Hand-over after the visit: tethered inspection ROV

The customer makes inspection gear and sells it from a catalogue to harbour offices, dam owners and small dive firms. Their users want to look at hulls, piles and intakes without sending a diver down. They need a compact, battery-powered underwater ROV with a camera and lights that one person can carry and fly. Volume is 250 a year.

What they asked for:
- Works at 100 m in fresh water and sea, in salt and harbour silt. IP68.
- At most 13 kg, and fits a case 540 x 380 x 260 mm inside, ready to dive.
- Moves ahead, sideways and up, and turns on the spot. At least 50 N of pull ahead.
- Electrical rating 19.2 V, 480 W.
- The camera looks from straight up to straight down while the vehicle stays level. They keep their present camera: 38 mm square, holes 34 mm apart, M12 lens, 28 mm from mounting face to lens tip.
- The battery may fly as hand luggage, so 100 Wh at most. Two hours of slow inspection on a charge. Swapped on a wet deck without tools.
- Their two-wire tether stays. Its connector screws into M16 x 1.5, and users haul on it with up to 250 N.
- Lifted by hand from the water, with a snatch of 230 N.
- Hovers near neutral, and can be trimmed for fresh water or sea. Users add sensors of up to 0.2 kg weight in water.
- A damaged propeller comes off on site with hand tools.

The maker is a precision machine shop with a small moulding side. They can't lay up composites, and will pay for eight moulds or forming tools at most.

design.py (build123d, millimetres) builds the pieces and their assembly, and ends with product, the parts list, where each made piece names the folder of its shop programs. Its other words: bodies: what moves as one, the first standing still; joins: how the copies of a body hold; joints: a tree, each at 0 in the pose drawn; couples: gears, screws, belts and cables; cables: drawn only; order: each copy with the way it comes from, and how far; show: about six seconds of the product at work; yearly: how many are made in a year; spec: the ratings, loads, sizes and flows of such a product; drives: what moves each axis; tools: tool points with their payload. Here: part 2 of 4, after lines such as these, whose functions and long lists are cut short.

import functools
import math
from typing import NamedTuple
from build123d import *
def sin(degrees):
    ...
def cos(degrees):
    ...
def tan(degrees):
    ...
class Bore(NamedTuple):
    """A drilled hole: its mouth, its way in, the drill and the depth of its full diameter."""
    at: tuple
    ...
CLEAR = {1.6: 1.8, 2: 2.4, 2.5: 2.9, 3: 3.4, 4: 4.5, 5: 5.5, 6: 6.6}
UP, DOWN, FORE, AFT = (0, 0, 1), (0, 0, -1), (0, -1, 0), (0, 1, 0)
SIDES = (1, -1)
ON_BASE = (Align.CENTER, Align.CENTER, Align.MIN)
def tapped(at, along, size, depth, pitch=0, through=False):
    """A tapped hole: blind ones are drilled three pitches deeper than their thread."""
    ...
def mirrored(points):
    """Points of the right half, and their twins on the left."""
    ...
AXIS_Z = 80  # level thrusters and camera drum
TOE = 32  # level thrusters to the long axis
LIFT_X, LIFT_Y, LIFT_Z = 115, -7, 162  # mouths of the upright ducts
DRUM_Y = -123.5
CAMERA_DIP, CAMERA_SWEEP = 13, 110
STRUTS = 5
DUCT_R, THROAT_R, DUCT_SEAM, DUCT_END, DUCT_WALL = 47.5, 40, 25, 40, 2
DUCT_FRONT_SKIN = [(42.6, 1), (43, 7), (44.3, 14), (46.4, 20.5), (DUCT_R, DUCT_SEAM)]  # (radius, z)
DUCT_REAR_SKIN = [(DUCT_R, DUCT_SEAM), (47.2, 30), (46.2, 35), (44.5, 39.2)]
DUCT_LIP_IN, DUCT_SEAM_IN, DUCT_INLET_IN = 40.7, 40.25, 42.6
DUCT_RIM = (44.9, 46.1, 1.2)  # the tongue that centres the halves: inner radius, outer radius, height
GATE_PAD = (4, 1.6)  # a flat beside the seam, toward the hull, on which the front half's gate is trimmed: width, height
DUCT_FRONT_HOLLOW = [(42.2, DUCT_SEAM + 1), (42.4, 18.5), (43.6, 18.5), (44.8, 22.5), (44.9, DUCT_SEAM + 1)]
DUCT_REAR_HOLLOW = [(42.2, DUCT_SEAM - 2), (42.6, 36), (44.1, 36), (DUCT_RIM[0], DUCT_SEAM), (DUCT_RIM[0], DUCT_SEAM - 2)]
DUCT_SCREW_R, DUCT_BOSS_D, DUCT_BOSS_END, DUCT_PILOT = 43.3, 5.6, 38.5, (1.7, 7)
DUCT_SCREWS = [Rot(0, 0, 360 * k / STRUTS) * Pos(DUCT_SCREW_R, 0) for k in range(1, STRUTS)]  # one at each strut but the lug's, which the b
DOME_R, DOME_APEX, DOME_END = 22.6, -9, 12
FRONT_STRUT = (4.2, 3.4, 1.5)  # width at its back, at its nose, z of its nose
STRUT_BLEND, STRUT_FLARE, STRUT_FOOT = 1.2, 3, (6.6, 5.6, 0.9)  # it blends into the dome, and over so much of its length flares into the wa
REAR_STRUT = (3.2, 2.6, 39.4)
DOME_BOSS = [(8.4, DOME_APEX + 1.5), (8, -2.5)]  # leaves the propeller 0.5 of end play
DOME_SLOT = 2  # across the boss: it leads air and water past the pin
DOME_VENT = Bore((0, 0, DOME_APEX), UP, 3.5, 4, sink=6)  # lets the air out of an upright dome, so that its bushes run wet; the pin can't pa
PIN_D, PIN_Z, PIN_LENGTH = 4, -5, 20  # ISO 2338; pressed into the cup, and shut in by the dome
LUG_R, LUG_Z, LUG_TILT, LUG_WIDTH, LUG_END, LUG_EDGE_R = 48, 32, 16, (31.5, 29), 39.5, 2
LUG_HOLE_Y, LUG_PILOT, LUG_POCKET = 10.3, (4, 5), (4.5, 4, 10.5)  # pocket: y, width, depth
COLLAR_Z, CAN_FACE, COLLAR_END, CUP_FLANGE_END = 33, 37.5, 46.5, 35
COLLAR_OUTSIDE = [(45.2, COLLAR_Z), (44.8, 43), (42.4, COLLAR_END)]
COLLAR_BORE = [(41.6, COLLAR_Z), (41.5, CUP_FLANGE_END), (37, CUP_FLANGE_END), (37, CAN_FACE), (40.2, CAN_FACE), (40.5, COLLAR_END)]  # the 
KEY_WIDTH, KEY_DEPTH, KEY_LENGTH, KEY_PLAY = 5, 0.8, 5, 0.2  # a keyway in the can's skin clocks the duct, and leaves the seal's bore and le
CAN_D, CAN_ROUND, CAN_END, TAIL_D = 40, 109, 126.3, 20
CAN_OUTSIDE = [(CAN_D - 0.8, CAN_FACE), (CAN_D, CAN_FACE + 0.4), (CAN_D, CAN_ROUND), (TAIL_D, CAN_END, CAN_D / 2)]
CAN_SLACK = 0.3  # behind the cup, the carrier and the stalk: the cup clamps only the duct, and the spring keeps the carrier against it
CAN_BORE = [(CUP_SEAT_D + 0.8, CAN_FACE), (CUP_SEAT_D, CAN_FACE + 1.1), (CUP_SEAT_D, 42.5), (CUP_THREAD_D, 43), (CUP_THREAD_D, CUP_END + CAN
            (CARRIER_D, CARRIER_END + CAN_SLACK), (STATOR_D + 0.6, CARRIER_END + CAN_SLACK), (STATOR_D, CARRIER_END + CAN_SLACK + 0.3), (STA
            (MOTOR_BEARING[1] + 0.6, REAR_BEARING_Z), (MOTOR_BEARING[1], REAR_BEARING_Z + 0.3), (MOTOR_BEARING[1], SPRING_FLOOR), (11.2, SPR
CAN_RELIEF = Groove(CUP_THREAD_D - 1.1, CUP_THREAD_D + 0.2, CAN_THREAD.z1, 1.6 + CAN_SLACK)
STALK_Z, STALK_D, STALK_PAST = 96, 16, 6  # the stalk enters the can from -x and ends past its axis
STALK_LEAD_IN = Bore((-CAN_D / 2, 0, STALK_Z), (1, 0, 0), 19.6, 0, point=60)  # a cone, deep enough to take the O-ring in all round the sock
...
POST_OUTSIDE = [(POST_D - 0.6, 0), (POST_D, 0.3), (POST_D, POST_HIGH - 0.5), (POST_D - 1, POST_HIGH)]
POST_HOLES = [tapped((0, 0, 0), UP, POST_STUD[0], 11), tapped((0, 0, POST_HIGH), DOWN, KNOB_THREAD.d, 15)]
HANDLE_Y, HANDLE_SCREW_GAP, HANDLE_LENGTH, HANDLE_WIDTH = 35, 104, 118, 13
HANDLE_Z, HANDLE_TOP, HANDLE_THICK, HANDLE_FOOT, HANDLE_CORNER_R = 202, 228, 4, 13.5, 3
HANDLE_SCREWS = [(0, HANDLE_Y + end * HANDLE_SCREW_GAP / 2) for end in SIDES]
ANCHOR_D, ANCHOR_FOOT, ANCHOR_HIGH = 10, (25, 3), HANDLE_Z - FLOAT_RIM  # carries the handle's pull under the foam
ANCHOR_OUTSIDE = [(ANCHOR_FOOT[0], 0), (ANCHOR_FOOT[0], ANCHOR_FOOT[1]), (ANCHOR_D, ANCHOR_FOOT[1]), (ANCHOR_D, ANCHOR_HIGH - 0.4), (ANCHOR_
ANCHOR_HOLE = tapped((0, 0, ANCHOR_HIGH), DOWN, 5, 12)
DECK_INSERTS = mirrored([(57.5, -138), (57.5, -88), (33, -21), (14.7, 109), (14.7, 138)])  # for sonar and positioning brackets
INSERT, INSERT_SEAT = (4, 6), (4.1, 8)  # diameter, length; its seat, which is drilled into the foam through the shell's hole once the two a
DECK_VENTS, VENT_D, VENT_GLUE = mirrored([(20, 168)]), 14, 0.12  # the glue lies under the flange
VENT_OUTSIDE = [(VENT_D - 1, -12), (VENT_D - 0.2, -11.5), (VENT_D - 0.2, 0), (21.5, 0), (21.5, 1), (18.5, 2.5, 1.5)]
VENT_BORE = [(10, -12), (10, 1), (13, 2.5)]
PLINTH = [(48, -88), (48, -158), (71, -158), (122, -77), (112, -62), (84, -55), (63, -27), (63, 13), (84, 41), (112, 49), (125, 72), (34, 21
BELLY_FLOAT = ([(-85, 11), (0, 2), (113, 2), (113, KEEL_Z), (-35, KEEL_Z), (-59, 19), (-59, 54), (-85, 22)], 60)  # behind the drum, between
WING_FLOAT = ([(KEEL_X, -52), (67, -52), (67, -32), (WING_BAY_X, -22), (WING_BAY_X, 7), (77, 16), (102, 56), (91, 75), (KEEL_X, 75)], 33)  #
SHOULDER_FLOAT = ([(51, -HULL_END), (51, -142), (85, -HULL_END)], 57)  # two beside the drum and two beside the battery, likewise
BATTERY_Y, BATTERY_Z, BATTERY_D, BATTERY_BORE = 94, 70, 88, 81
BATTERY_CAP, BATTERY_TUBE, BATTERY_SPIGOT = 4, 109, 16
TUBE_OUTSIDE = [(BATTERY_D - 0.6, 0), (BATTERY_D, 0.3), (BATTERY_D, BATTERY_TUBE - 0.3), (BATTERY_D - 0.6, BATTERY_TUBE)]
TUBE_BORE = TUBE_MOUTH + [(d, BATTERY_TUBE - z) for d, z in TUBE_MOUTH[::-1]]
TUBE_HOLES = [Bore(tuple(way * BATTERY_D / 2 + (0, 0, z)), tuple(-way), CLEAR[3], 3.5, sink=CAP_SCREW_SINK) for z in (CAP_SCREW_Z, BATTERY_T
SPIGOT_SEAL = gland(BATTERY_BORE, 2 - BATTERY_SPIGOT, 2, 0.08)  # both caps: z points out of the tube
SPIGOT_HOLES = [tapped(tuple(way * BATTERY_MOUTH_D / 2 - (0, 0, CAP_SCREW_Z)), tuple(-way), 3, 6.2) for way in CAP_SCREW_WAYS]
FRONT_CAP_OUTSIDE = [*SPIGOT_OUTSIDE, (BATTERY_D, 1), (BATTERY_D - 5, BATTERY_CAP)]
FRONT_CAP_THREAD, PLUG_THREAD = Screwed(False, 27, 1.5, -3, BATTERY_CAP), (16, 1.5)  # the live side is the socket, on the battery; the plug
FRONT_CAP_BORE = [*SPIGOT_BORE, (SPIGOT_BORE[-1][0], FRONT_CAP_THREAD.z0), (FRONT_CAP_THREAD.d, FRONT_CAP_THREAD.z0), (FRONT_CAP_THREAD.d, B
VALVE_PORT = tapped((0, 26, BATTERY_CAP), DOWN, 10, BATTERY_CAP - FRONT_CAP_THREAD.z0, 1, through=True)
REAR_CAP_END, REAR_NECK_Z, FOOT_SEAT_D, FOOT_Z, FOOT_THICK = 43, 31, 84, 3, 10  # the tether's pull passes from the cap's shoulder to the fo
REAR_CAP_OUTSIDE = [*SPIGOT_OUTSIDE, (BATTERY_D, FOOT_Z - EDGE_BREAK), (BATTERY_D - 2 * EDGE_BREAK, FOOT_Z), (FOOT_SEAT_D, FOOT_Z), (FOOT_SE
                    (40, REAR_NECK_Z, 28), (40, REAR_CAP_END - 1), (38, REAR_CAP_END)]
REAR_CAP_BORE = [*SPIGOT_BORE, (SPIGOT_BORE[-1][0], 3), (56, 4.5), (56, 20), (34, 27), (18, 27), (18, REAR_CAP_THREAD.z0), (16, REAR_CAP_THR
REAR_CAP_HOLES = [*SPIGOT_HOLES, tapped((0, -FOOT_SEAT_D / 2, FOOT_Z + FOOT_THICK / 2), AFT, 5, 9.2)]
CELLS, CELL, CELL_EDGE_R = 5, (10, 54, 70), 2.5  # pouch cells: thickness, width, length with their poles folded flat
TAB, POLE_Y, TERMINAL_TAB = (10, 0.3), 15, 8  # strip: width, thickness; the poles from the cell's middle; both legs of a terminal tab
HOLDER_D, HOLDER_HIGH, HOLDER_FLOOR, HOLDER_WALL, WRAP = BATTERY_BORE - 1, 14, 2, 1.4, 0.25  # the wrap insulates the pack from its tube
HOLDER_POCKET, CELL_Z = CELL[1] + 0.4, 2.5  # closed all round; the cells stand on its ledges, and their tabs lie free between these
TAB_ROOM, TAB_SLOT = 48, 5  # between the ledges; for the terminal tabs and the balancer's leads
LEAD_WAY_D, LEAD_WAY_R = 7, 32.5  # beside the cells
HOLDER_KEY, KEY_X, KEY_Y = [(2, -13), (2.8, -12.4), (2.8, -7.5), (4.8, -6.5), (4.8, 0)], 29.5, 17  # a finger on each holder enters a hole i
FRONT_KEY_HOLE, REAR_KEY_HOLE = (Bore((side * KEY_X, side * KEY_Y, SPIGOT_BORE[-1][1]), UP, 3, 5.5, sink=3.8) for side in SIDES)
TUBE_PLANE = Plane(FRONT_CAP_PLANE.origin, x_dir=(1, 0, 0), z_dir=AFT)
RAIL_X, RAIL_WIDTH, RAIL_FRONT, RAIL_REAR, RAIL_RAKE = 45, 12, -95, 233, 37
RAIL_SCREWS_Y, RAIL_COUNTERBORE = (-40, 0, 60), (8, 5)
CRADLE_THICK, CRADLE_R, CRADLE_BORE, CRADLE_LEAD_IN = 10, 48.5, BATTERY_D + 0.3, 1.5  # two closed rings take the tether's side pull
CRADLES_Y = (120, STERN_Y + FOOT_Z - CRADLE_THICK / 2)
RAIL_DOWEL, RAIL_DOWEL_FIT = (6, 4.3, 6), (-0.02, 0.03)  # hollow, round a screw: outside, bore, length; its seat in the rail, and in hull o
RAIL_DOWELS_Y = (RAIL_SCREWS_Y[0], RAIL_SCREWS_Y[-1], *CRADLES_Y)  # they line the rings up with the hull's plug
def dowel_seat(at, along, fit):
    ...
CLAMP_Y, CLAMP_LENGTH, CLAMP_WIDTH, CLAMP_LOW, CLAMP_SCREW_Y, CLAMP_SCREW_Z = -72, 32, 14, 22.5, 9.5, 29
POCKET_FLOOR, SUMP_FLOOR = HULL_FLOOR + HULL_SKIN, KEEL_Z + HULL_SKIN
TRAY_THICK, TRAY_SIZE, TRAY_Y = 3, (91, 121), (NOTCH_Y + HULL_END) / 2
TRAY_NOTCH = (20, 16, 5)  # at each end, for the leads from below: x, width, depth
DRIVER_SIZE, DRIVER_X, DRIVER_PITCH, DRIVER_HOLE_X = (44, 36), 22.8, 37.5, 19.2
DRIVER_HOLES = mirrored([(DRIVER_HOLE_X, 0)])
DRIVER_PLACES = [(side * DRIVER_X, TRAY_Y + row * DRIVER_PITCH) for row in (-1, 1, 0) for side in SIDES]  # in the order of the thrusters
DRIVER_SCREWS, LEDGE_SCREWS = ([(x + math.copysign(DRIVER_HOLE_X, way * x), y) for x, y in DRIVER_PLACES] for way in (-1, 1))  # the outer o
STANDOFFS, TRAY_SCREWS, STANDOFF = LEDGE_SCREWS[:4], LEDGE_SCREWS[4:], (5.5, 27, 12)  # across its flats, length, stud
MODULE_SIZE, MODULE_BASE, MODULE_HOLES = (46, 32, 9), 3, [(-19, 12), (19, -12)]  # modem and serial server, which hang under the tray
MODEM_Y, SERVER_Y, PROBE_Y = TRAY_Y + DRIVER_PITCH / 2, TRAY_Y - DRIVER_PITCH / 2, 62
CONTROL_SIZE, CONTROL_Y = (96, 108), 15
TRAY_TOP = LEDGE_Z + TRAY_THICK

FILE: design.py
CONTROL_PLUGS = {"light 1": (40, -49), "light 2": (-40, -49), "camera": (29, -49), "server": (17, -49), "head board": (-28, -49),
                 "tether": (-5, 49), "leak probe": (-15, 49), "modem": (-25, 49), "depth sensor": (-39, 49)}
HEAD_PLUGS = {"control board": (0, 15), "tilt motor": (0, -14.5), "laser": (13.5, 6.5)}
STERN_PORTS = mirrored([(62, 88)])  # (x, z): depth sensor and vent plug, M10 x 1
HULL_TOP_HOLES = [tapped((x, y, HULL_TOP), DOWN, 3, 6.5) for x, y in LID_SCREWS]
HULL_KEEL_HOLES = [*(tapped((side * RAIL_X, y, KEEL_Z), UP, 4, 11.5) for side in SIDES for y in RAIL_SCREWS_Y),
                   *(tapped((x, y, HULL_FLOOR), UP, 10, HULL_SKIN, 1, through=True) for x, y in mirrored([LIGHT_SOCKET]))]
HULL_JIG_HOLES = [*(Bore(tuple(p.origin), tuple(-p.z_dir), STALK_SPIGOT[0], HULL_WALL + 5, sink=STALK_SPIGOT[0] + 1, reamed=True) for p in STALK_PLANES),
                  *(tapped(tuple(p.from_local_coords(xy)), tuple(-p.z_dir), 3, 7.5) for p in STALK_PLANES for xy in STALK_SCREWS),
                  *(Bore((side * DRUM_PORT_X, -HULL_END, AXIS_Z), AFT, SLEEVE_D, SLEEVE_ENDS[1] + 0.6, sink=SLEEVE_D + 1.2, reamed=True) for side in SIDES),
                  *(Bore((side * DRUM_PORT_X, -HULL_END, AXIS_Z), AFT, PORT_D, HULL_END + NOTCH_Y + HULL_WALL) for side in SIDES),
                  *(tapped((side * DRUM_PORT_X, -HULL_END, AXIS_Z + end * DRUM_SCREW_Y), AFT, 4, 10.5) for side in SIDES for end in SIDES),
                  *(tapped((side * KEEL_X, CLAMP_Y + end * CLAMP_SCREW_Y, CLAMP_SCREW_Z), (-side, 0, 0), 4, 8) for side in SIDES for end in SIDES),
                  *(tapped((x, HULL_END, z), FORE, 10, HULL_WALL, 1, through=True) for x, z in STERN_PORTS),
                  tapped((0, HULL_END, BATTERY_Z), FORE, PLUG_THREAD[0], HULL_WALL, PLUG_THREAD[1], through=True),
                  *(dowel_seat((side * RAIL_X, y, KEEL_Z), UP, RAIL_DOWEL_FIT[1]) for side in SIDES for y in RAIL_DOWELS_Y if y in RAIL_SCREWS_Y),
                  *(tapped((x, y, HULL_FLOOR), UP, 4, 9.5) for x, y in ANODE_PLACES), *(tapped((x, y, LEDGE_Z), DOWN, 3, 7.5) for x, y in LEDGE_SCREWS)]
LID_HOLES = [*(Bore((x, y, LID_THICK), DOWN, CLEAR[3], LID_THICK, sink=6.8) for x, y in LID_SCREWS), *(tapped((x, y, LID_THICK), DOWN, POST_STUD[0], LID_THICK, through=True) for x, y in KNOBS)]
DRIVER_SPOTS = [Location((x, y, TRAY_TOP), (0, 0, 0 if x > 0 else 180)) for x, y in DRIVER_PLACES]
MODULE_SCREWS = [(x, middle - y) for middle in (MODEM_Y, SERVER_Y) for x, y in MODULE_HOLES]
TRAY_HOLES = [tapped((x, y, TRAY_THICK), DOWN, 3, TRAY_THICK, through=True) for x, y in DRIVER_SCREWS + MODULE_SCREWS]


# ---- Features that many pieces share ----
def outline(points, plane=Plane.XY):
    """A face from its corners (u, v); (u, v, radius) ends an arc, anticlockwise if the radius is positive."""
    with BuildSketch(plane) as sketch:
        with BuildLine():
            for a, b in zip(points, [*points[1:], points[0][:2]]):
                if math.dist(a[:2], b[:2]) > 1e-6:
                    RadiusArc(a[:2], b[:2], -b[2]) if len(b) > 2 else Line(a[:2], b)
        make_face()
    return sketch.sketch


def half(profile, plane=Plane.XZ):
    """The half section between a turned outline and its axis."""
    return outline([(0, profile[0][1]), *((d / 2, *rest) for d, *rest in profile), (0, profile[-1][1])], plane)


def ring(outside, inside, z0, z1):
    """The half section of a plain ring."""
    return outline([(inside / 2, z0), (outside / 2, z0), (outside / 2, z1), (inside / 2, z1)], Plane.XZ)


def cut_grooves(grooves):
    for land, root, z, width in grooves:
        past = land + math.copysign(0.4, land - root)
        revolve(ring(max(past, root), min(past, root), z, z + width), Axis.Z, mode=Mode.SUBTRACT)


def drill(holes):
    """Cuts each hole with its thread, countersink and drill point."""
    tools = []
    for hole in holes:
        mouth = [(hole.sink, 0), (hole.thread or hole.d, (hole.sink - (hole.thread or hole.d)) / 2)] if hole.sink else [(hole.thread or hole.d, 0)]
        thread = [(hole.thread, hole.thread_depth), (hole.d, hole.thread_depth)] if hole.thread else []
        tip = [(hole.d, hole.depth), (0, hole.depth + hole.d / 2 / tan(hole.point / 2))]
        with BuildPart(mode=Mode.PRIVATE) as tool:
            revolve(half(mouth + thread + tip), Axis.Z)
        tools.append(Plane(hole.at, z_dir=hole.along).location * tool.part)
    for tool in tools:
        add(tool, mode=Mode.SUBTRACT)


def turned(outside, bore=(), grooves=(), holes=()):
    """A turned piece: its outline, bore, grooves and holes."""
    with BuildPart() as piece:
        revolve(half(outside), Axis.Z)
        if bore:
            revolve(half(bore), Axis.Z, mode=Mode.SUBTRACT)
        cut_grooves(grooves)
        drill(holes)
    return piece.part


def rounded(corners, convex, concave):
    """A polygon that runs anticlockwise, with its outside and inside corners rounded."""
    points = []
    for before, here, after in zip([corners[-1], *corners], corners, [*corners[1:], corners[0]]):
        a, b = (Vector(here) - Vector(before)).normalized(), (Vector(after) - Vector(here)).normalized()
        radius = convex if a.cross(b).Z > 0 else -concave
        back = abs(radius) * tan(a.get_angle(b) / 2)
        points += [tuple(Vector(here) - a * back)[:2], (*tuple(Vector(here) + b * back)[:2], radius)] if radius else [here]
    return points


def both_halves(right):
    """The whole of a symmetric polygon, from the corners of its right half."""
    return [*right, *((-x, y) for x, y in right[::-1])]


def tooth_outline(teeth):
    """Involute teeth of 20 degrees; one stands on +x."""
    pitch_r = MODULE * teeth / 2
    base, root, tip = pitch_r * cos(20), pitch_r - 1.25 * MODULE, pitch_r + MODULE
    involute = lambda r: math.degrees(math.tan(a := math.acos(min(base / r, 1))) - a)
    spread = lambda r: math.degrees((math.pi * MODULE / 2 - BACKLASH) / 2 / pitch_r) + involute(pitch_r) - involute(r)
    radii = [root + (tip - root) * k / 4 for k in range(5)]
    with BuildSketch() as wheel:
        with BuildLine():
            for k in range(teeth):
                middle, step = 360 * k / teeth, 360 / teeth
                rise, fall = ([(r * cos(middle + way * spread(r)), r * sin(middle + way * spread(r))) for r in radii] for way in (-1, 1))
                Spline(rise)
                RadiusArc(rise[-1], fall[-1], -tip)
                Spline(fall[::-1])
                RadiusArc(fall[0], (root * cos(middle + step - spread(root)), root * sin(middle + step - spread(root))), -root)
        make_face()
    return wheel.sketch


# ---- Thruster ----
def keyway_plan():
    with BuildSketch(Plane.YZ.offset(-CAN_D / 2)) as plan:
        with Locations((0, CAN_FACE)):
            SlotCenterToCenter(2 * KEY_LENGTH, KEY_WIDTH, rotation=90)
    return plan.sketch


def make_motor_can():
    with BuildPart() as can:
        revolve(half(CAN_OUTSIDE), Axis.Z)
        revolve(half(CAN_BORE), Axis.Z, mode=Mode.SUBTRACT)
        cut_grooves([CAN_RELIEF])
        with BuildSketch(Plane.YZ.offset(STALK_PAST + CAN_SLACK)):
            with Locations((0, STALK_Z)):
                Circle(STALK_D / 2)
        extrude(amount=-CAN_D, mode=Mode.SUBTRACT)
        extrude(keyway_plan(), KEY_DEPTH, dir=(1, 0, 0), mode=Mode.SUBTRACT)
        drill([*TAIL_HOLES, STALK_LEAD_IN, LEAD_TURN, *TAIL_HOLLOWS])
    return can.part


def make_barrier_cup():
    return turned(CUP_OUTSIDE, CUP_BORE, [WEAR_SEAT, CUP_SEAL, CUP_RELIEF], [CUP_PIN_HOLE, *CUP_SPANNER_HOLES])


def make_bearing_carrier():
    return turned(CARRIER_OUTSIDE, CARRIER_BORE)


def make_motor_shaft():
    return turned(SHAFT_OUTSIDE)


def make_coupling_hub():
    return turned(HUB_OUTSIDE, HUB_BORE)


def make_tail_eye():
    with BuildPart() as eye:
        revolve(half(EYE_OUTSIDE), Axis.Z)
        cut_grooves([EYE_RELIEF])
        with Locations(*((0, side * (EYE_THICK + TAIL_D) / 2, EYE_COLLAR_END) for side in SIDES)):
            Box(2 * TAIL_D, TAIL_D, TAIL_D, align=ON_BASE, mode=Mode.SUBTRACT)
        drill(EYE_HOLES)
    return eye.part


def make_stalk():
    return turned(STALK_OUTSIDE, STALK_WAY, STALK_SEALS, [STALK_ROOM, *STALK_HOLES])


def strut_section(size, back, r):
    """Of a strut along +x, with a flat back at z = back and a round nose."""
    wide, narrow, nose = size
    way = math.copysign(1, nose - back)
    shoulder = nose - way * narrow / 2
    with BuildSketch(Plane.YZ.offset(r), mode=Mode.PRIVATE) as section:
        with BuildLine():
            Polyline((-narrow / 2, shoulder), (-wide / 2, back), (wide / 2, back), (narrow / 2, shoulder))
            ThreePointArc((narrow / 2, shoulder), (0, nose - way * 0.1), (-narrow / 2, shoulder))
        make_face()
    return section.sketch


def strut(size, back, r0, r1, foot=None):
    """foot: the size to which it flares into the duct's wall."""
    flare = r1 - STRUT_FLARE * bool(foot)
    with BuildPart() as bar:
        extrude(strut_section(size, back, r0), flare - r0, dir=(1, 0, 0))
        if foot:
            loft([strut_section(size, back, flare), strut_section(foot, back, r1)])
    return bar.part


def dome(radius):
    """Half section of the nose dome or of its hollow."""
    centre = DOME_APEX + DOME_R
    return half([(0, centre - radius), (2 * math.sqrt(radius ** 2 - (centre - DOME_END) ** 2), DOME_END, radius)])


def duct_hollow(section):
    """The hollow between a duct's two skins, less the webs that hold its screws."""
    with BuildPart() as hollow:
        revolve(outline(section, Plane.XZ), Axis.Z)
        wide, draft = DUCT_BOSS_D / 2, 15 * tan(1)
        web = [(-wide - draft, DUCT_SEAM - 15), (wide + draft, DUCT_SEAM - 15), (wide, DUCT_SEAM), (wide + draft, DUCT_SEAM + 15), (-wide - draft, DUCT_SEAM + 15), (-wide, DUCT_SEAM)]
        for k in range(STRUTS):
            extrude(outline(web, Plane.YZ.rotated((0, 0, 360 * k / STRUTS))), DUCT_R + 1, mode=Mode.SUBTRACT)
    return hollow.part


@functools.cache
def make_duct_front():
    rim_in, rim_out, rim_high = DUCT_RIM
    with BuildPart() as duct:
        with BuildSketch(Plane.XZ):
            with BuildLine():
                Spline(DUCT_FRONT_SKIN)
                Polyline(DUCT_FRONT_SKIN[-1], (DUCT_SEAM_IN, DUCT_SEAM), (THROAT_R, DOME_END), (DUCT_LIP_IN, DUCT_FRONT_SKIN[0][1]))
                SagittaArc((DUCT_LIP_IN, DUCT_FRONT_SKIN[0][1]), DUCT_FRONT_SKIN[0], -0.88)
            make_face()
        revolve(axis=Axis.Z)
        revolve(dome(DOME_R), Axis.Z)
        with PolarLocations(0, STRUTS):
            add(strut(FRONT_STRUT, DOME_END, DOME_R / 2, THROAT_R + 1.2, STRUT_FOOT))
        on_dome = lambda point: abs(abs(point - Vector(0, 0, DOME_APEX + DOME_R)) - DOME_R) < 1e-3 and FRONT_STRUT[2] < point.Z < DOME_END - 1e-3
        fillet([edge for edge in duct.edges() if on_dome(edge @ 0.5) and edge.length < DOME_END], STRUT_BLEND)
        revolve(dome(DOME_R - DUCT_WALL), Axis.Z, mode=Mode.SUBTRACT)
        revolve(half([(DOME_BOSS[0][0], DOME_BOSS[0][1] + 0.1), DOME_BOSS[1]]), Axis.Z)
        revolve(half([(PIN_D + 0.1, PIN_Z - 1), (PIN_D + 0.1, DOME_BOSS[1][1] - 0.4), (PIN_D + 0.9, DOME_BOSS[1][1])]), Axis.Z, mode=Mode.SUBTRACT)
        with BuildSketch(Plane.XY.offset(DOME_APEX + DUCT_WALL + 0.1)):
            Rectangle(DOME_BOSS[0][0] + 1, DOME_SLOT)
        extrude(amount=DOME_BOSS[1][1] - DOME_APEX, taper=-1, mode=Mode.SUBTRACT)
        with Locations((-DUCT_R, 0, DUCT_SEAM)):
            Box(DUCT_R - rim_out, *GATE_PAD, align=(Align.MIN, Align.CENTER, Align.MAX))
        add(duct_hollow(DUCT_FRONT_HOLLOW), mode=Mode.SUBTRACT)
        revolve(ring(2 * rim_out + 0.6, 2 * rim_in - 0.6, DUCT_SEAM - rim_high - 0.1, DUCT_SEAM), Axis.Z, mode=Mode.SUBTRACT)
        with PolarLocations(DUCT_SCREW_R, STRUTS):  # five pilots, so that it goes on at any strut
            with Locations((0, 0, DUCT_SEAM - DUCT_PILOT[1])):
                Cylinder(DUCT_PILOT[0] / 2, DUCT_PILOT[1], align=ON_BASE, mode=Mode.SUBTRACT)
    return duct.part


def make_lift_duct_front():
    with BuildPart() as duct:
        add(make_duct_front())
        drill([DOME_VENT])
    return duct.part


LUG_PILOTS = [Bore(tuple(LUG.from_local_coords((0, side * LUG_HOLE_Y))), tuple(-LUG.z_dir), *LUG_PILOT) for side in SIDES]  # for the inserts that hold the brace


def lug_x(z):
    return LUG_R - (z - LUG_Z) * tan(LUG_TILT)


def duct_rear_cores():
    """What is cored out of the rear duct from its seam: the hollow, two pockets in the lug, and the screws' holes."""
    pocket_y, pocket_wide, pocket_deep = LUG_POCKET
    with BuildPart() as cores:
        add(duct_hollow(DUCT_REAR_HOLLOW))
        for side in SIDES:
            for z, r0, wide in ((DUCT_SEAM - 2, 42.6, pocket_wide), (DUCT_SEAM + pocket_deep, 43, pocket_wide - 0.4)):
                with BuildSketch(Plane.XY.offset(z)):
                    with Locations((r0, side * pocket_y)):
                        Rectangle(lug_x(z) - 2.2 - r0, wide, align=(Align.MIN, Align.CENTER))
            loft()
        with Locations(*DUCT_SCREWS):
            with Locations((0, 0, DUCT_SEAM - 2)):
                Cone(1.4, 1.2, DUCT_BOSS_END - DUCT_SEAM + 2, align=ON_BASE)
    return cores.part

def make_duct_rear(pilots=True):
    rim_in, rim_out, rim_high = DUCT_RIM
    inlet = (DUCT_INLET_IN, DUCT_REAR_SKIN[-1][1])
    with BuildPart() as duct:
        with BuildSketch(Plane.XZ):
            with BuildLine():
                Spline(DUCT_REAR_SKIN)
                SagittaArc(DUCT_REAR_SKIN[-1], inlet, DUCT_REAR_SKIN[-1][1] - DUCT_END)
                Line(inlet, (0, inlet[1]))
                Polyline((0, inlet[1]), (0, DUCT_SEAM), DUCT_REAR_SKIN[0])
            make_face()
        revolve(axis=Axis.Z)
        for z, wide in zip((DUCT_SEAM, LUG_END), LUG_WIDTH):
            with BuildSketch(Plane.XY.offset(z)):
                with Locations((lug_x(z), 0)):
                    RectangleRounded(12, wide, LUG_EDGE_R, align=(Align.MAX, Align.CENTER))
        loft()
        revolve(half([(2 * DUCT_SEAM_IN, DUCT_SEAM), (2 * THROAT_R, COLLAR_Z), (2 * inlet[0], inlet[1], -10), (2 * inlet[0], DUCT_END + 1)]), Axis.Z, mode=Mode.SUBTRACT)
        with Locations(*DUCT_SCREWS):
            with Locations((0, 0, COLLAR_Z)):
                Cone(DUCT_BOSS_D / 2, DUCT_BOSS_D / 2 - 0.2, DUCT_BOSS_END - COLLAR_Z, align=ON_BASE)
        revolve(half(COLLAR_OUTSIDE), Axis.Z)
        with PolarLocations(0, STRUTS):
            add(strut(REAR_STRUT, COLLAR_Z, CAN_D / 2, THROAT_R + 1.5))
        revolve(half(COLLAR_BORE), Axis.Z, mode=Mode.SUBTRACT)
        with BuildSketch(Plane.XY.offset(CAN_FACE)):
            with Locations((-CAN_D / 2, 0)):
                Rectangle(2 * KEY_DEPTH - KEY_PLAY, KEY_WIDTH - KEY_PLAY)
        extrude(amount=KEY_LENGTH, taper=0.6)
        revolve(ring(2 * rim_out, 2 * rim_in, DUCT_SEAM - rim_high, DUCT_SEAM), Axis.Z)
        add(duct_rear_cores(), mode=Mode.SUBTRACT)
        with Locations(*DUCT_SCREWS):
            with Locations((0, 0, DUCT_BOSS_END)):
                Cone(2.25, 2.4, 3, align=ON_BASE, mode=Mode.SUBTRACT)
        if pilots:
            drill(LUG_PILOTS)
    return duct.part


def blade_sections(hand):
    """Radial cuts through one blade, edge to edge: each a plane, the z of its middle, and its thickness at the root and at the tip."""
    root, tip, edge = BLADE_THICK
    for part in (-1, -0.5, 0, 0.5, 1):
        angle, full = part * BLADE_ARC / 2, 1 - part ** 2
        plane = Plane((0, 0, 0), x_dir=(cos(angle), sin(angle), 0), z_dir=(sin(angle), -cos(angle), 0))
        yield plane, BLADE_Z + hand * BLADE_PITCH * angle / 360, edge + (root - edge) * full, edge + (tip - edge) * full


def blade_shadow(hand):
    """The room behind a blade, which the core half of the mould fills."""
    r0, r1 = OUTER_MAGNET[0] / 2 + 0.6, BLADE_R + 2
    sections = []
    for draft, (plane, z, *_) in zip((3, 1.5, 0, -1.5, -3), blade_sections(hand)):
        foot = z + BLADE_THICK[2] / 2
        high = (PROP_END + 1 - foot) / cos(draft)
        sections.append(outline([(r0, 0), (r1, 0), (r1, high), (r0, high)], Plane(plane.location * Pos(0, foot) * Rot(draft, 0, 0))))
    with BuildPart(mode=Mode.PRIVATE) as shadow:
        loft(sections)
    return shadow.part


def magnet_keys(play):
    """The section of the ribs at the magnet's seat, or of the slots for them."""
    wide, deep = MAGNET_KEY
    with BuildSketch(Plane.XY.offset(OUTER_MAGNET[2])) as keys:
        for angle in MAGNET_KEYS:
            with Locations(Rot(0, 0, angle) * Pos(OUTER_MAGNET[0] / 2, 0)):
                Rectangle(2 * deep + play, wide + play)
    return keys.sketch


def propeller(hand):
    r0, (wide, inner, floor), (vent_d, vent_r, vent_end) = PROP_D / 2 - 1.2, PROP_WINDOW, HUB_VENT
    with BuildPart(mode=Mode.PRIVATE) as blade:
        loft([outline([(r0, z - root / 2), (BLADE_R, z - tip / 2), (BLADE_R, z + tip / 2), (r0, z + root / 2)], plane) for plane, z, root, tip in blade_sections(hand)])
    with BuildPart(mode=Mode.PRIVATE) as relief:  # behind a blade the hub's draft runs the other way
        add(blade_shadow(hand))
        revolve(half([(PROP_D - 0.7, floor), (PROP_D - 1.3, PROP_END + 2)]), Axis.Z, mode=Mode.SUBTRACT)
    with BuildPart() as prop:
        revolve(half(PROP_OUTSIDE), Axis.Z)
        with BuildSketch(Plane.XY.offset(PROP_OUTSIDE[1][1])):
            with PolarLocations(NOSE_RIB[1] / 2, HUB_VENTS):
                RectangleRounded(NOSE_RIB[1], NOSE_RIB[0], 0.6)
        extrude(amount=BUSH_Z[0] - PROP_OUTSIDE[1][1], taper=1)
        revolve(half(PROP_NOSE_SEAT + PROP_BORE), Axis.Z, mode=Mode.SUBTRACT)
        with BuildSketch(Plane.XY.offset(floor)):
            with PolarLocations(inner, PROP_WINDOWS):
                Rectangle(6, wide, align=(Align.MIN, Align.CENTER))
        extrude(amount=-6, taper=-1.5, mode=Mode.SUBTRACT)
        with PolarLocations(vent_r, HUB_VENTS, 180 / HUB_VENTS):
            with Locations((0, 0, PROP_OUTSIDE[1][1])):
                Cone(vent_d / 2, vent_d / 2 - 0.1, vent_end - PROP_OUTSIDE[1][1], align=ON_BASE, mode=Mode.SUBTRACT)
        extrude(magnet_keys(-0.05), OUTER_MAGNET[3] - OUTER_MAGNET[2], taper=1)
        with PolarLocations(0, BLADES):
            add(relief.part, mode=Mode.SUBTRACT)
            add(blade.part)
    return prop.part


def make_right_propeller():
    return propeller(1)


def make_left_propeller():
    return propeller(-1)


def wear_flutes():
    wide, floor = WEAR_FLUTE
    with BuildSketch(Plane.XY.offset(PROP_END)) as flutes:
        with PolarLocations(floor - wide, WEAR_FLUTES):
            SlotOverall(2 * wide, wide)
    return flutes.sketch


def make_wear_ring():
    with BuildPart() as wear_ring:
        revolve(half(WEAR_RING_OUTSIDE), Axis.Z)
        revolve(half(WEAR_RING_BORE), Axis.Z, mode=Mode.SUBTRACT)
        extrude(wear_flutes(), PROP_END - OUTER_MAGNET[3], dir=DOWN, mode=Mode.SUBTRACT)
    return wear_ring.part


def make_wear_sleeve():
    return turned(WEAR_SLEEVE_OUTSIDE, WEAR_SLEEVE_BORE)


# ---- Hull ----
def hull_corners(inset=0, horn=0):
    """The hull in plan, anticlockwise; with an inset, and so much more beside the drum, its pocket."""
    corner_x = lambda y: (HULL_CORNER - y * sin(TOE)) / cos(TOE)
    lobe_y = (HULL_CORNER - LOBE_X * cos(TOE)) / sin(TOE)
    side = [(corner_x(HULL_END), HULL_END), (LOBE_X, lobe_y), (HULL_SIDE, WAIST_Y)]
    corners = [Vector(p) for p in both_halves([(NOTCH_X, NOTCH_Y), (NOTCH_X, -HULL_END), *((x, -y) for x, y in side), *side[::-1]])]
    moved = []
    for before, here, after in zip([corners[-1], *corners], corners, [*corners[1:], corners[0]]):
        a, b = (Vector(UP).cross((q - p).normalized()) for p, q in ((before, here), (here, after)))
        x, y, _ = here + (a + b) * inset / (1 + a.dot(b))
        moved.append((x + math.copysign(horn, x) * (abs(here.X) == NOTCH_X), y))
    return moved


def hull_plan():
    return rounded(hull_corners(), CORNER_R, NOTCH_R)


def pocket_plan(out=0):
    return rounded(hull_corners(HULL_WALL - out, HORN_WALL - HULL_WALL), POCKET_R + out, NOTCH_R + HULL_WALL - out)


def keel_plan():
    return rounded(both_halves([(KEEL_GAP_X, NOTCH_Y), (KEEL_GAP_X, -HULL_END), (KEEL_X, -HULL_END), (KEEL_X, HULL_END)]), CORNER_R, NOTCH_R)


def sump_plan(half_width):
    return rounded(both_halves([(half_width, NOTCH_Y + HULL_WALL), (half_width, HULL_END - HULL_WALL)]), SUMP_R, 0)


def make_hull():
    _, out, wide, deep = LID_SEAL
    with BuildPart() as hull:
        extrude(outline(hull_plan(), Plane.XY.offset(HULL_FLOOR)), HULL_TOP - HULL_FLOOR, dir=UP)
        extrude(outline(keel_plan(), Plane.XY.offset(KEEL_Z)), HULL_FLOOR - KEEL_Z, dir=UP)
        extrude(outline(pocket_plan(), Plane.XY.offset(HULL_TOP)), HULL_TOP - POCKET_FLOOR, dir=DOWN, mode=Mode.SUBTRACT)
        for half_width, floor in ((SUMP_X, LEDGE_Z), (LEDGE_X, SUMP_FLOOR)):
            extrude(outline(sump_plan(half_width), Plane.XY.offset(floor)), POCKET_FLOOR - floor, dir=UP, mode=Mode.SUBTRACT)
        with BuildSketch(Plane.XY.offset(HULL_TOP)):
            add(outline(pocket_plan(out + wide / 2)))
            add(outline(pocket_plan(out - wide / 2)), mode=Mode.SUBTRACT)
        extrude(amount=deep, dir=DOWN, mode=Mode.SUBTRACT)
        extrude(outline(pocket_plan(LID_RELIEF[0]), Plane.XY.offset(HULL_TOP)), LID_RELIEF[1], dir=DOWN, mode=Mode.SUBTRACT)
        drill(HULL_TOP_HOLES + HULL_KEEL_HOLES + HULL_JIG_HOLES)
    return hull.part


def lid_plan():
    """The hull's outline with an ear for each post."""
    with BuildSketch() as plan:
        add(outline(hull_plan()))
        plain = plan.vertices()
        with Locations(*KNOBS):
            Circle(LID_EAR_R)
        with Locations(*((x - math.copysign(LID_EAR_R / 2, x), y) for x, y in KNOBS if y < 0)):  # the front ears run on from the end face
            Rectangle(LID_EAR_R, 2 * LID_EAR_R)
        necks = [v for v in plan.vertices() if all(v.distance(p) > 1e-3 for p in plain) and outline(hull_plan()).wire().distance(v) < 1e-3]
        fillet([v for v in necks if v.Y > 1 - HULL_END], 6.5)
    return plan.sketch


def make_hull_lid():
    with BuildPart() as lid:
        extrude(lid_plan(), LID_THICK, dir=UP)
        drill(LID_HOLES)
    return lid.part


def tray_plan():
    x, wide, deep = TRAY_NOTCH
    with BuildSketch() as plan:
        with Locations((0, TRAY_Y)):
            RectangleRounded(*TRAY_SIZE, SUMP_R)
            with Locations(*((end * x, -end * TRAY_SIZE[1] / 2) for end in SIDES)):
                RectangleRounded(wide, 2 * deep, 3, mode=Mode.SUBTRACT)
        with Locations(*LEDGE_SCREWS):
            Circle(CLEAR[3] / 2, mode=Mode.SUBTRACT)
    return plan.sketch


def make_tray():
    with BuildPart() as tray:
        extrude(tray_plan(), TRAY_THICK)
        drill(TRAY_HOLES)
    return tray.part


def plate(size, thick, holes, hole_d=3.2, corner=2):
    """A bare board or a pad."""
    with BuildPart() as board:
        with BuildSketch():
            RectangleRounded(*size, corner)
            if holes:
                with Locations(*holes):
                    Circle(hole_d / 2, mode=Mode.SUBTRACT)
        extrude(amount=thick)
    return board.part


def make_control_board():
    return plate(CONTROL_SIZE, BOARD, [(x, y - CONTROL_Y) for x, y in STANDOFFS])


def make_driver_board():
    return plate(DRIVER_SIZE, BOARD, DRIVER_HOLES, corner=3)


def make_led_board():
    return plate(LED_BOARD[:2], LED_BOARD[2], [], corner=1)


def make_head_board():
    with BuildPart() as board:
        with BuildSketch():
            Circle(HEAD_BOARD_D / 2)
            with Locations(*HEAD_BOARD_SCREWS):
                Circle(1.2, mode=Mode.SUBTRACT)
        extrude(amount=BOARD)
    return board.part


# ---- Camera drum ----
def make_window():
    return turned(WINDOW_OUTSIDE, WINDOW_INSIDE)


def cap_lug_plan():
    x0, x1, high, _ = CAP_LUG
    return rounded([(x0, -high), (x1, -high), (x1, high), (x0, high)], 2, 0)


def make_drum_cap():
    with BuildPart() as cap:
        revolve(half(CAP_OUTSIDE), Axis.Z)
        revolve(half(CAP_RECESS), Axis.Z, mode=Mode.SUBTRACT)
        revolve(ring(*CAP_HOLLOW), Axis.Z, mode=Mode.SUBTRACT)
        revolve(half(CAP_PIVOT_HOLE), Axis.Z, mode=Mode.SUBTRACT)
        cut_grooves([CAP_SEAL])
        extrude(outline(cap_lug_plan(), Plane.XY.offset(CAP_THICK)), CAP_LUG[3] - CAP_THICK, dir=UP)
        drill(CAP_HOLES)
    return cap.part


def make_cable_sleeve():
    return turned(SLEEVE_OUTSIDE, SLEEVE_BORE, [*SLEEVE_SEALS, SLEEVE_WAIST])


def make_cheek():
    start, high, end = CHEEK_NOTCH
    with BuildPart() as cheek:
        revolve(half(CHEEK_OUTSIDE), Axis.Z)
        for z, draft in ((0, 0), (CHEEK_THICK, 0.5)):
            with BuildSketch(Plane.XY.offset(z)):
                add(outline(rounded([(start - draft, -high - draft), (end - draft, -high - draft), (end - draft, -CHEEK_D), (CHEEK_D, -CHEEK_D), (CHEEK_D, CHEEK_D),
                                     (end - draft, CHEEK_D), (end - draft, high + draft), (start - draft, high + draft)], 3, 3)))
        loft(mode=Mode.SUBTRACT)
        for wide, z in ((CHEEK_SLOT, 0), CHEEK_SEAT):  # slots, so that it serves either side
            with BuildSketch(Plane.XY.offset(z)):
                with Locations(*((0, side * CHEEK_SCREW_R) for side in SIDES)):
                    SlotCenterToCenter(2 * CHEEK_DROP, wide, rotation=90)
            extrude(amount=CHEEK_THICK - z, taper=-1.5, mode=Mode.SUBTRACT)
    return cheek.part


def make_lead_guard():
    """It lies round the gear's hub and its dowel, and is open toward the window."""
    (inner, outer, high), (hole, hub, thick) = GUARD, GUARD_HUB
    with BuildPart() as guard:
        revolve(ring(2 * outer, 2 * inner, -high, 0).rotate(Axis.Z, -GUARD_ARC), Axis.Z, 2 * GUARD_ARC)
        revolve(ring(2 * hub, 2 * hole, -thick, 0), Axis.Z)
        for start in (-GUARD_ARC, GUARD_ARC - 12):  # the spokes lie beyond the pinion's travel
            revolve(ring(2 * outer, 2 * hole, -thick, 0).rotate(Axis.Z, start), Axis.Z, 12)
        with Locations((hub, 0)):
            Box(2 * (hub - STOP_R) + STOP_PIN[0] + 0.4, STOP_PIN[0] + 0.4, 4 * thick, mode=Mode.SUBTRACT)
    return guard.part


def make_pivot():
    return turned(PIVOT_OUTSIDE)


def make_tilt_gear():
    with BuildPart() as gear:
        revolve(half(PIVOT_OUTSIDE), Axis.Z)
        extrude(Plane.XY.offset(GEAR_FACE[0]) * tooth_outline(GEAR_TEETH), GEAR_FACE[1] - GEAR_FACE[0], dir=UP)
        drill(GEAR_HOLES)
    return gear.part


def d_section(play=0):
    """The gear motor's shaft with its flat, or the hole for it."""
    with BuildSketch() as section:
        Circle((TILT_SHAFT_D + play) / 2)
        with Locations((TILT_SHAFT_FLAT + play / 2, 0)):
            Rectangle(TILT_SHAFT_D, 2 * TILT_SHAFT_D, align=(Align.MIN, Align.CENTER), mode=Mode.SUBTRACT)
    return section.sketch


def make_tilt_pinion():
    with BuildPart() as pinion:
        extrude(tooth_outline(PINION_TEETH), PINION_WIDTH, dir=UP)
        extrude(d_section(PINION_PLAY), PINION_WIDTH, dir=UP, mode=Mode.SUBTRACT)
        revolve(half(PINION_LEAD_IN), Axis.Z, mode=Mode.SUBTRACT)
    return pinion.part


TILT_BEARING_SEATS = [Bore((side * HEAD_HALF, 0, 0), (-side, 0, 0), TILT_BEARING[1], TILT_BEARING[2] + extra, sink=TILT_BEARING[1] + 0.6, point=180)
                      for side, extra in zip(SIDES, (0, TILT_SPRING[2]))]
TILT_MOTOR_SEAT = Bore((HEAD_HALF, GEAR_CENTRES, 0), (-1, 0, 0), TILT_MOTOR_PILOT, HEAD_WALL, reamed=True)


def make_camera_carrier():
    rib_wide, rib_long, rib_high = STOP_RIB
    inner = HEAD_HALF - HEAD_WALL
    stop = CAMERA_SWEEP + 2 + math.degrees(math.asin((STOP_PIN[0] + rib_wide) / 2 / STOP_R))
    with BuildPart() as carrier:
        with BuildSketch(Plane.XZ.offset(-HEAD_FRONT)):  # the plate behind the camera and the lasers
            with Locations((0, HEAD_LOW)):
                RectangleRounded(2 * HEAD_HALF, CAMERA_SIDE / 2 + 1 - HEAD_LOW, 2, align=(Align.CENTER, Align.MIN))
            RectangleRounded(22, 24, 3, mode=Mode.SUBTRACT)
            with Locations(*((side * LASER_GAP / 2, LASER_Z) for side in SIDES)):
                Circle(2, mode=Mode.SUBTRACT)
        extrude(amount=-HEAD_PLATE)
        for side in SIDES:  # the side walls
            with BuildSketch(Plane.YZ.offset(side * inner)):
                with Locations((HEAD_FRONT, 0)):
                    RectangleRounded(HEAD_BACK - HEAD_FRONT, 2 * HEAD_SIDE_HALF, 2, align=(Align.MIN, Align.CENTER))
            extrude(amount=side * HEAD_WALL)
        with BuildSketch(Plane.YZ.offset(-inner)):  # the boss behind the sprung bearing
            Circle(TILT_BEARING[1] / 2 + 2)
        extrude(amount=TILT_SPRING[2])
        Cylinder(3.6, 2 * HEAD_HALF, rotation=(0, 90, 0), mode=Mode.SUBTRACT)
        mast_x, notch_z, mast_wide = LEAD_MAST
        with BuildSketch(Plane.XZ.offset(-HEAD_BACK)):  # the masts
            with Locations(*((side * mast_x, HEAD_SIDE_HALF - 3) for side in SIDES)):
                Rectangle(mast_wide, notch_z + 7 - HEAD_SIDE_HALF, align=(Align.CENTER, Align.MIN))
            with Locations(*((side * mast_x, notch_z - LEAD_D / 2 - 0.1) for side in SIDES)):
                Rectangle(LEAD_D + 0.2, 10, align=(Align.CENTER, Align.MIN), mode=Mode.SUBTRACT)
        extrude(amount=2.5)
        with Locations((0, HEAD_BACK, 0)):
            Box(2 * inner, 2.5, 2 * HEAD_SIDE_HALF - 4, align=(Align.CENTER, Align.MAX, Align.CENTER))
        with BuildSketch(Plane.XY.offset(HEAD_SIDE_HALF - 1)):  # posts of the head board
            with Locations(*HEAD_BOARD_SCREWS):
                Circle(HEAD_POST_D / 2)
        extrude(amount=HEAD_TOP - HEAD_SIDE_HALF + 1)
        with BuildSketch(Plane.XZ.offset(-CAMERA_BACK)):  # bosses of the camera
            with Locations(*CAMERA_SCREWS):
                Circle(2.5)
        extrude(amount=CAMERA_BACK - HEAD_FRONT)
        with BuildSketch(Plane.YZ.offset(-HEAD_HALF)):  # the ribs that meet the stop pin
            for way in SIDES:
                with Locations(Rot(0, 0, way * stop) * Pos(STOP_R - 0.5, 0)):
                    Rectangle(rib_long, rib_wide)
        extrude(amount=-rib_high)
        with Locations((inner, GEAR_CENTRES, 0)):  # the gear motor slides in from the left
            Box(2 * HEAD_HALF, TILT_MOTOR[0] + 0.5, TILT_MOTOR[1] + 0.5, align=(Align.MAX, Align.CENTER, Align.CENTER), mode=Mode.SUBTRACT)
        drill([TILT_MOTOR_SEAT,
               *(Bore((HEAD_HALF, GEAR_CENTRES, side * TILT_MOTOR_SCREW), (-1, 0, 0), d, deep, point=180) for side in SIDES for d, deep in ((2, HEAD_WALL), (3.4, 2))),
               *(Bore((x, CAMERA_BACK, z), AFT, 1.7, 8) for x, z in CAMERA_SCREWS),
               *(Bore((x, HEAD_FRONT, z), AFT, 1.7, HEAD_PLATE, point=180) for x, z in LASER_SCREWS),
               *(Bore((x, y, HEAD_TOP), DOWN, 1.7, 7) for x, y in HEAD_BOARD_SCREWS), *TILT_BEARING_SEATS])
    return carrier.part


LASER_BLOCK_HOLES = [*(Bore((side * LASER_GAP / 2, LASER_Z, LASER_BLOCK[2]), DOWN, LASER_D + 0.1, LASER_BLOCK[2]) for side in SIDES),
                     *(Bore((x, z, LASER_BLOCK[2]), DOWN, CLEAR[2] + 0.1, LASER_BLOCK[2]) for x, z in LASER_SCREWS)]


def laser_block_plan():
    wide, high, _, middle = LASER_BLOCK
    return rounded([(-wide / 2, middle - high / 2), (wide / 2, middle - high / 2), (wide / 2, middle + high / 2), (-wide / 2, middle + high / 2)], 3, 0)


def make_laser_block():
    with BuildPart() as block:
        extrude(outline(laser_block_plan()), LASER_BLOCK[2], dir=UP)
        drill(LASER_BLOCK_HOLES)
    return block.part


# ---- Side braces and lights ----
def brace_corners():
    """The inner face of the right brace in plan: its front tip, its two front bends, and the same aft."""
    lug = LUG_PLANES[0]
    nose = lug.from_local_coords((BRACE_NOSE, 0, 0))
    tip = nose + Vector(-sin(BRACE_TURN + BRACE_TIP_TURN), -cos(BRACE_TURN + BRACE_TIP_TURN)) * BRACE_TIP
    front = [(tip.X, tip.Y), (nose.X, nose.Y), (BRACE_X, lug.origin.Y + (BRACE_X - lug.origin.X) / tan(BRACE_TURN))]
    return front + [(x, -y) for x, y in front[::-1]]


BRACE_PADS = [p.offset(BRACE_THICK) for p in LUG_PLANES[::2]]
BRACE_HOLES = [tapped(tuple(p.from_local_coords(xy)), tuple(-p.z_dir), 3, BRACE_THICK, through=True) for p in BRACE_PADS for xy in LIGHT_SCREWS]


def brace_plan():
    with BuildSketch(Plane.XY.offset(AXIS_Z)) as plan:
        with BuildLine():
            FilletPolyline(brace_corners(), radius=BRACE_BEND_R)
            offset(amount=BRACE_THICK, side=Side.RIGHT)
        make_face()
    return plan.sketch


def make_side_brace():
    start, end, high, corner = BRACE_PAD
    with BuildPart() as brace:
        extrude(brace_plan(), BRACE_HIGH / 2, both=True)
        for pad in BRACE_PADS:
            with BuildSketch(pad):
                with Locations((start, 0)):
                    RectangleRounded(end - start, 2 * high, corner, align=(Align.MIN, Align.CENTER))
                with Locations(*((0, side * LUG_HOLE_Y) for side in SIDES)):
                    Circle(CLEAR[3] / 2, mode=Mode.SUBTRACT)
            extrude(amount=-BRACE_THICK)
        drill(BRACE_HOLES)
    return brace.part


def make_light_body():
    with BuildPart() as body:
        revolve(half(LIGHT_BODY_OUTSIDE), Axis.Z)
        cut_grooves(LIGHT_SEALS)
        with Locations((LED_SEAT_X, 0, LIGHT_MID)):
            Box(LIGHT_D, LIGHT_D, LED_BAY, align=(Align.MIN, Align.CENTER, Align.CENTER), mode=Mode.SUBTRACT)
        drill(LIGHT_WELL + LIGHT_BODY_HOLES)
    return body.part


def make_light_bung():
    return turned(BUNG_OUTSIDE, grooves=[BUNG_SEAL], holes=[BUNG_HOLE])


def make_light_sleeve():
    return turned(LIGHT_SLEEVE_OUTSIDE, LIGHT_SLEEVE_BORE, holes=LIGHT_SLEEVE_HOLES)


def light_lid_plan():
    with BuildSketch() as plan:
        Circle(LIGHT_LID_D / 2)
        for size, places in ((3, LIGHT_SCREWS), (2, LIGHT_LID_SCREWS)):
            with Locations(*places):
                Circle(CLEAR[size] / 2, mode=Mode.SUBTRACT)
    return plan.sketch


def make_light_lid():
    with BuildPart() as lid:
        extrude(light_lid_plan(), LIGHT_LID)
    return lid.part

# ---- Float ----
def deck_z(x, y):
    return FLOAT_TOP - FLOAT_CROWN + math.sqrt(FLOAT_CROWN ** 2 - x ** 2 - (y - FLOAT_CROWN_Y) ** 2)


def float_plan(z, inset):
    """The float's outline at a height: a ramp between two lobes, flanks parallel to the thrusters, a bay for each lift duct, a round stern."""
    step = inset + (z - FLOAT_RIM) * tan(FLOAT_DRAFT)
    channel = CHANNEL_X + (z - FLOAT_RIM) * tan(CHANNEL_LEAN) + inset
    ramp = RAMP_Y + (z - FLOAT_RIM) / tan(RAMP_SLOPE) + inset / sin(RAMP_SLOPE)
    fore, aft = Vector(cos(TOE), -sin(TOE)), Vector(cos(TOE), sin(TOE))
    bay_fore, bay_aft = (Vector(BAY_X + BAY_R, LIFT_Y + end * BAY_FLAT) for end in (-1, 1))

    def corner(bay, normal, radius):
        """The centre of the round between a flank and the bay."""
        gap = FLOAT_FLANK - radius - bay.dot(normal)
        along = Vector(-sin(TOE), math.copysign(cos(TOE), normal.Y))
        return bay + normal * gap + along * math.sqrt((BAY_R + radius) ** 2 - gap ** 2)

    tip_x = channel + TIP_R - step
    tip = Vector(tip_x, -(FLOAT_FLANK - TIP_R - tip_x * cos(TOE)) / sin(TOE))
    shoulder, hip, stern = corner(bay_fore, fore, SHOULDER_R), corner(bay_aft, aft, HIP_R), Vector(0, (FLOAT_FLANK - STERN_R) / sin(TOE))
    at = lambda centre, way, radius, arc=0: (*tuple(centre + way.normalized() * radius)[:2], *([arc] if arc else []))
    bay_r, channel_r = BAY_R + step, CHANNEL_R + inset
    right = [(channel - channel_r, ramp), (channel, ramp - channel_r, -channel_r), (channel, tip.Y), at(tip, fore, TIP_R - step, TIP_R - step),
             at(shoulder, fore, SHOULDER_R - step), at(shoulder, bay_fore - shoulder, SHOULDER_R - step, SHOULDER_R - step), (BAY_X - step, bay_fore.Y, -bay_r),
             (BAY_X - step, bay_aft.Y), at(hip, bay_aft - hip, HIP_R - step, -bay_r), at(hip, aft, HIP_R - step, HIP_R - step), at(stern, aft, STERN_R - step)]
    arcs = [(STERN_R - step,), *(p[2:] for p in right[:0:-1])]
    return right + [(-p[0], p[1], *arc) for p, arc in zip(right[::-1], arcs)]


@functools.cache
def float_body(inset, below=0, gaps=(0, 0, 0)):
    """The float as one solid, so far under its skin and by the gaps further at its walls, crown and seats; it may run on below the rim."""
    top_d, foot_d, foot_z = KNOB_BOSS
    wall, crown, seat = (inset + gap for gap in gaps)
    with BuildPart(mode=Mode.PRIVATE) as boss:
        Cone(foot_d / 2 + 1 - 1.1 * wall, top_d / 2 - 0.8 * inset - gaps[0], KNOB_Z - seat - foot_z + 2, align=ON_BASE)
        fillet(boss.edges().sort_by(Axis.Z)[-1], KNOB_BOSS_R - inset)
    with BuildPart() as body:
        loft([outline(float_plan(z, wall), Plane.XY.offset(z)) for z in (FLOAT_RIM - below, FLOAT_TOP + 2)], ruled=True)
        with Locations(Location((0, FLOAT_CROWN_Y, FLOAT_TOP - FLOAT_CROWN), (0, 90, 0))):
            Sphere(FLOAT_CROWN - crown, mode=Mode.INTERSECT)
        fillet(body.faces().filter_by(GeomType.SPHERE)[0].outer_wire().edges(), FLOAT_EDGE_R - crown)
        with Locations(*((x, y, foot_z - 2) for x, y in KNOBS)):
            add(boss.part)
        if not any(gaps):  # the skin blends into the front seats, which stand proud all round
            fillet([edge for edge in body.edges(Select.NEW) if edge.center().Y < 0], KNOB_BLEND + inset)
        with Locations(*((x, y, KNOB_Z - seat) for x, y in KNOBS)):  # the rear seats dip into the crown
            Cone(top_d / 2 - 0.2 + gaps[0], top_d + gaps[0], 3, align=ON_BASE, mode=Mode.SUBTRACT)
    return body.part


def drum_gap_plan():
    wide, end, corner = DRUM_GAP
    return rounded([(-wide, DRUM_Y - 10), (wide, DRUM_Y - 10), (wide, end), (-wide, end)], corner, 0)


SHELL_HOLES = [(x, y, d) for places, d in ((KNOBS, POST_D + 1), (HANDLE_SCREWS, ANCHOR_D + 1), (DECK_VENTS, VENT_D + 1), (DECK_INSERTS, INSERT_SEAT[0])) for x, y in places]
CORE_HOLES = [Bore((x, y, deck_z(x, y)), DOWN, *INSERT_SEAT) for x, y in DECK_INSERTS]


def make_float_shell():
    with BuildPart() as shell:
        add(float_body(0))
        add(float_body(FLOAT_SKIN, 2), mode=Mode.SUBTRACT)
        extrude(outline(drum_gap_plan(), Plane.XY.offset(FLOAT_RIM - 1)), 30, dir=UP, mode=Mode.SUBTRACT)
        with BuildSketch(Plane.XY.offset(FLOAT_TOP + 1)):
            for x, y, d in SHELL_HOLES:
                with Locations((x, y)):
                    Circle(d / 2)
        extrude(amount=-20, mode=Mode.SUBTRACT)
    return shell.part


def float_cores():
    """What is kept free in the foam: the vaults over drum, ducts, battery and cradles, and the holes for posts, anchors and vents."""
    with BuildPart() as cores:
        with Locations((0, DRUM_Y, AXIS_Z)):
            Cylinder(CAP_D / 2 + 1.5, 2 * DRUM_GAP[0] + 1, rotation=(0, 90, 0))
        for plane in LEVEL_PLANES:
            revolve(plane.location * half([(2 * DUCT_R + 2, -DUCT_END), (2 * DUCT_R + 2, DUCT_END + 2), (DUCT_R, 2 * DUCT_END)]), Axis(plane.origin, plane.z_dir))
        revolve(TUBE_PLANE.location * half([(BATTERY_D - 20, -BATTERY_CAP - 4), (BATTERY_D + 2, -BATTERY_CAP - 1), (BATTERY_D + 2, BATTERY_TUBE + REAR_CAP_END)]), Axis(TUBE_PLANE.origin, AFT))
        for y in CRADLES_Y:
            wide = CRADLE_THICK / 2 + 1
            revolve(outline([(0, y - wide - 3), (CRADLE_R + 1, y - wide), (CRADLE_R + 1, y + wide), (0, y + wide + 3)], Plane.XY.offset(BATTERY_Z)), Axis((0, 0, BATTERY_Z), AFT))
        for places, d in ((KNOBS, POST_D + 1), (HANDLE_SCREWS, ANCHOR_D + 0.2), (DECK_VENTS, VENT_D)):
            with Locations(*((x, y, LID_TOP - 1) for x, y in places)):
                Cone(d / 2 + 1.5, d / 2, FLOAT_TOP + 2 - LID_TOP, align=ON_BASE)
        with Locations(*((x, y, LID_TOP - 1) for x, y in HANDLE_SCREWS)):
            Cone(ANCHOR_FOOT[0] / 2 + 1, ANCHOR_FOOT[0] / 2 + 0.4, FLOAT_RIM + ANCHOR_FOOT[1] - LID_TOP + 1, align=ON_BASE)
    return cores.part


def float_foam(cored=True):
    """The core as it leaves its mould."""
    with BuildPart() as core:
        add(float_body(FLOAT_SKIN, gaps=FLOAT_GLUE))
        extrude(outline(rounded(both_halves(PLINTH), 5, 5), Plane.XY.offset(FLOAT_RIM)), FLOAT_RIM - LID_TOP, dir=DOWN, taper=3)
        if cored:
            add(float_cores(), mode=Mode.SUBTRACT)
    return core.part


def make_float_core():
    with BuildPart() as core:
        add(float_foam())
        drill(CORE_HOLES)
    return core.part


def foam_plan(corners):
    return rounded(corners, 3, 10)


def foam_block(corners, thick):
    with BuildPart() as foam:
        extrude(outline(foam_plan(corners)), thick, dir=UP)
    return foam.part


def make_belly_float():
    return foam_block(*BELLY_FLOAT)


def make_wing_float():
    return foam_block(*WING_FLOAT)


def make_shoulder_float():
    return foam_block(*SHOULDER_FLOAT)


def make_knob():
    with BuildPart() as knob:
        revolve(half(KNOB_OUTSIDE), Axis.Z)
        cut_grooves([KNOB_RELIEF])
        with PolarLocations(KNOB_D / 2 + FLUTE_D / 2 - FLUTE_DEEP, KNOB_FLUTES):
            Cylinder(FLUTE_D / 2, 4 * KNOB_HIGH, mode=Mode.SUBTRACT)
    return knob.part


def make_post():
    across, high = POST_FLATS
    with BuildPart() as post:
        revolve(half(POST_OUTSIDE), Axis.Z)
        with Locations(*((0, side * (across + POST_D) / 2, POST_HIGH - high) for side in SIDES)):
            Box(2 * POST_D, POST_D, 2 * high, align=ON_BASE, mode=Mode.SUBTRACT)
        drill(POST_HOLES)
    return post.part


def make_handle_anchor():
    return turned(ANCHOR_OUTSIDE, holes=[ANCHOR_HOLE])


def make_deck_vent():
    return turned(VENT_OUTSIDE, VENT_BORE)


def handle_plan():
    """The handle from the side: an arch on two feet."""
    end, span, rise = HANDLE_LENGTH / 2, HANDLE_LENGTH / 2 - HANDLE_FOOT, HANDLE_TOP - HANDLE_Z - HANDLE_THICK
    radius = (span ** 2 + rise ** 2) / (2 * rise)
    with BuildSketch() as plan:
        add(outline([(end, 0), (end, HANDLE_THICK), (span, HANDLE_THICK), (-span, HANDLE_THICK, radius), (-end, HANDLE_THICK), (-end, 0)]))
        with Locations((0, HANDLE_THICK + rise - radius)):
            Circle(radius - HANDLE_THICK, mode=Mode.SUBTRACT)
        fillet([v for v in plan.vertices() if abs(abs(v.X) - span) < 1e-3 and abs(v.Y - HANDLE_THICK) < 1e-3], 3.2)
        fillet([v for v in plan.vertices() if v.Y < 1e-3 and abs(v.X) < span], 4)
        fillet([v for v in plan.vertices() if abs(v.X) > end - 1e-3 and v.Y > 1], 1.5)
    return plan.sketch


HANDLE_HOLES = [Bore((end * HANDLE_SCREW_GAP / 2, 0, HANDLE_WIDTH / 2), AFT, CLEAR[5], HANDLE_THICK) for end in SIDES]


def handle_soles():
    """The handle from below."""
    with BuildSketch(Plane((0, 0, HANDLE_WIDTH / 2), x_dir=(1, 0, 0), z_dir=AFT)) as soles:
        RectangleRounded(HANDLE_LENGTH, HANDLE_WIDTH, HANDLE_CORNER_R)
    return soles.sketch


def make_handle():
    with BuildPart() as handle:
        extrude(handle_plan(), HANDLE_WIDTH, dir=UP)
        extrude(handle_soles(), HANDLE_TOP - HANDLE_Z + 1, dir=AFT, mode=Mode.INTERSECT)
        drill(HANDLE_HOLES)
    return handle.part


# ---- Battery tube ----
def make_battery_tube():
    return turned(TUBE_OUTSIDE, TUBE_BORE, holes=TUBE_HOLES)


def make_battery_front_cap():
    return turned(FRONT_CAP_OUTSIDE, FRONT_CAP_BORE, [SPIGOT_SEAL], [*SPIGOT_HOLES, VALVE_PORT, FRONT_KEY_HOLE])


def make_battery_rear_cap():
    return turned(REAR_CAP_OUTSIDE, REAR_CAP_BORE, [SPIGOT_SEAL], [*REAR_CAP_HOLES, REAR_KEY_HOLE])


def make_cell_holder():
    with BuildPart() as holder:
        Cylinder(HOLDER_D / 2, HOLDER_HIGH, align=ON_BASE)
        with BuildSketch(Plane.XY.offset(CELL_Z)):
            RectangleRounded(HOLDER_POCKET, HOLDER_POCKET, CELL_EDGE_R)
        extrude(amount=HOLDER_HIGH, mode=Mode.SUBTRACT)
        with BuildSketch(Plane.XY.offset(HOLDER_FLOOR)):  # hollow between the pocket's walls and the rim, and under the tabs
            Circle(HOLDER_D / 2 - HOLDER_WALL)
            Rectangle(HOLDER_POCKET + 2 * HOLDER_WALL, HOLDER_POCKET + 2 * HOLDER_WALL, mode=Mode.SUBTRACT)
            Rectangle(HOLDER_POCKET, TAB_ROOM)
        extrude(amount=HOLDER_HIGH, mode=Mode.SUBTRACT)
        with BuildSketch():
            with Locations(*((0, side * POLE_Y) for side in SIDES)):
                Rectangle(HOLDER_POCKET, TAB_SLOT)
            with PolarLocations(LEAD_WAY_R, 4):
                Circle(LEAD_WAY_D / 2)
        extrude(amount=HOLDER_FLOOR, mode=Mode.SUBTRACT)
        add(Pos(-KEY_X, KEY_Y) * turned(HOLDER_KEY))
    return holder.part
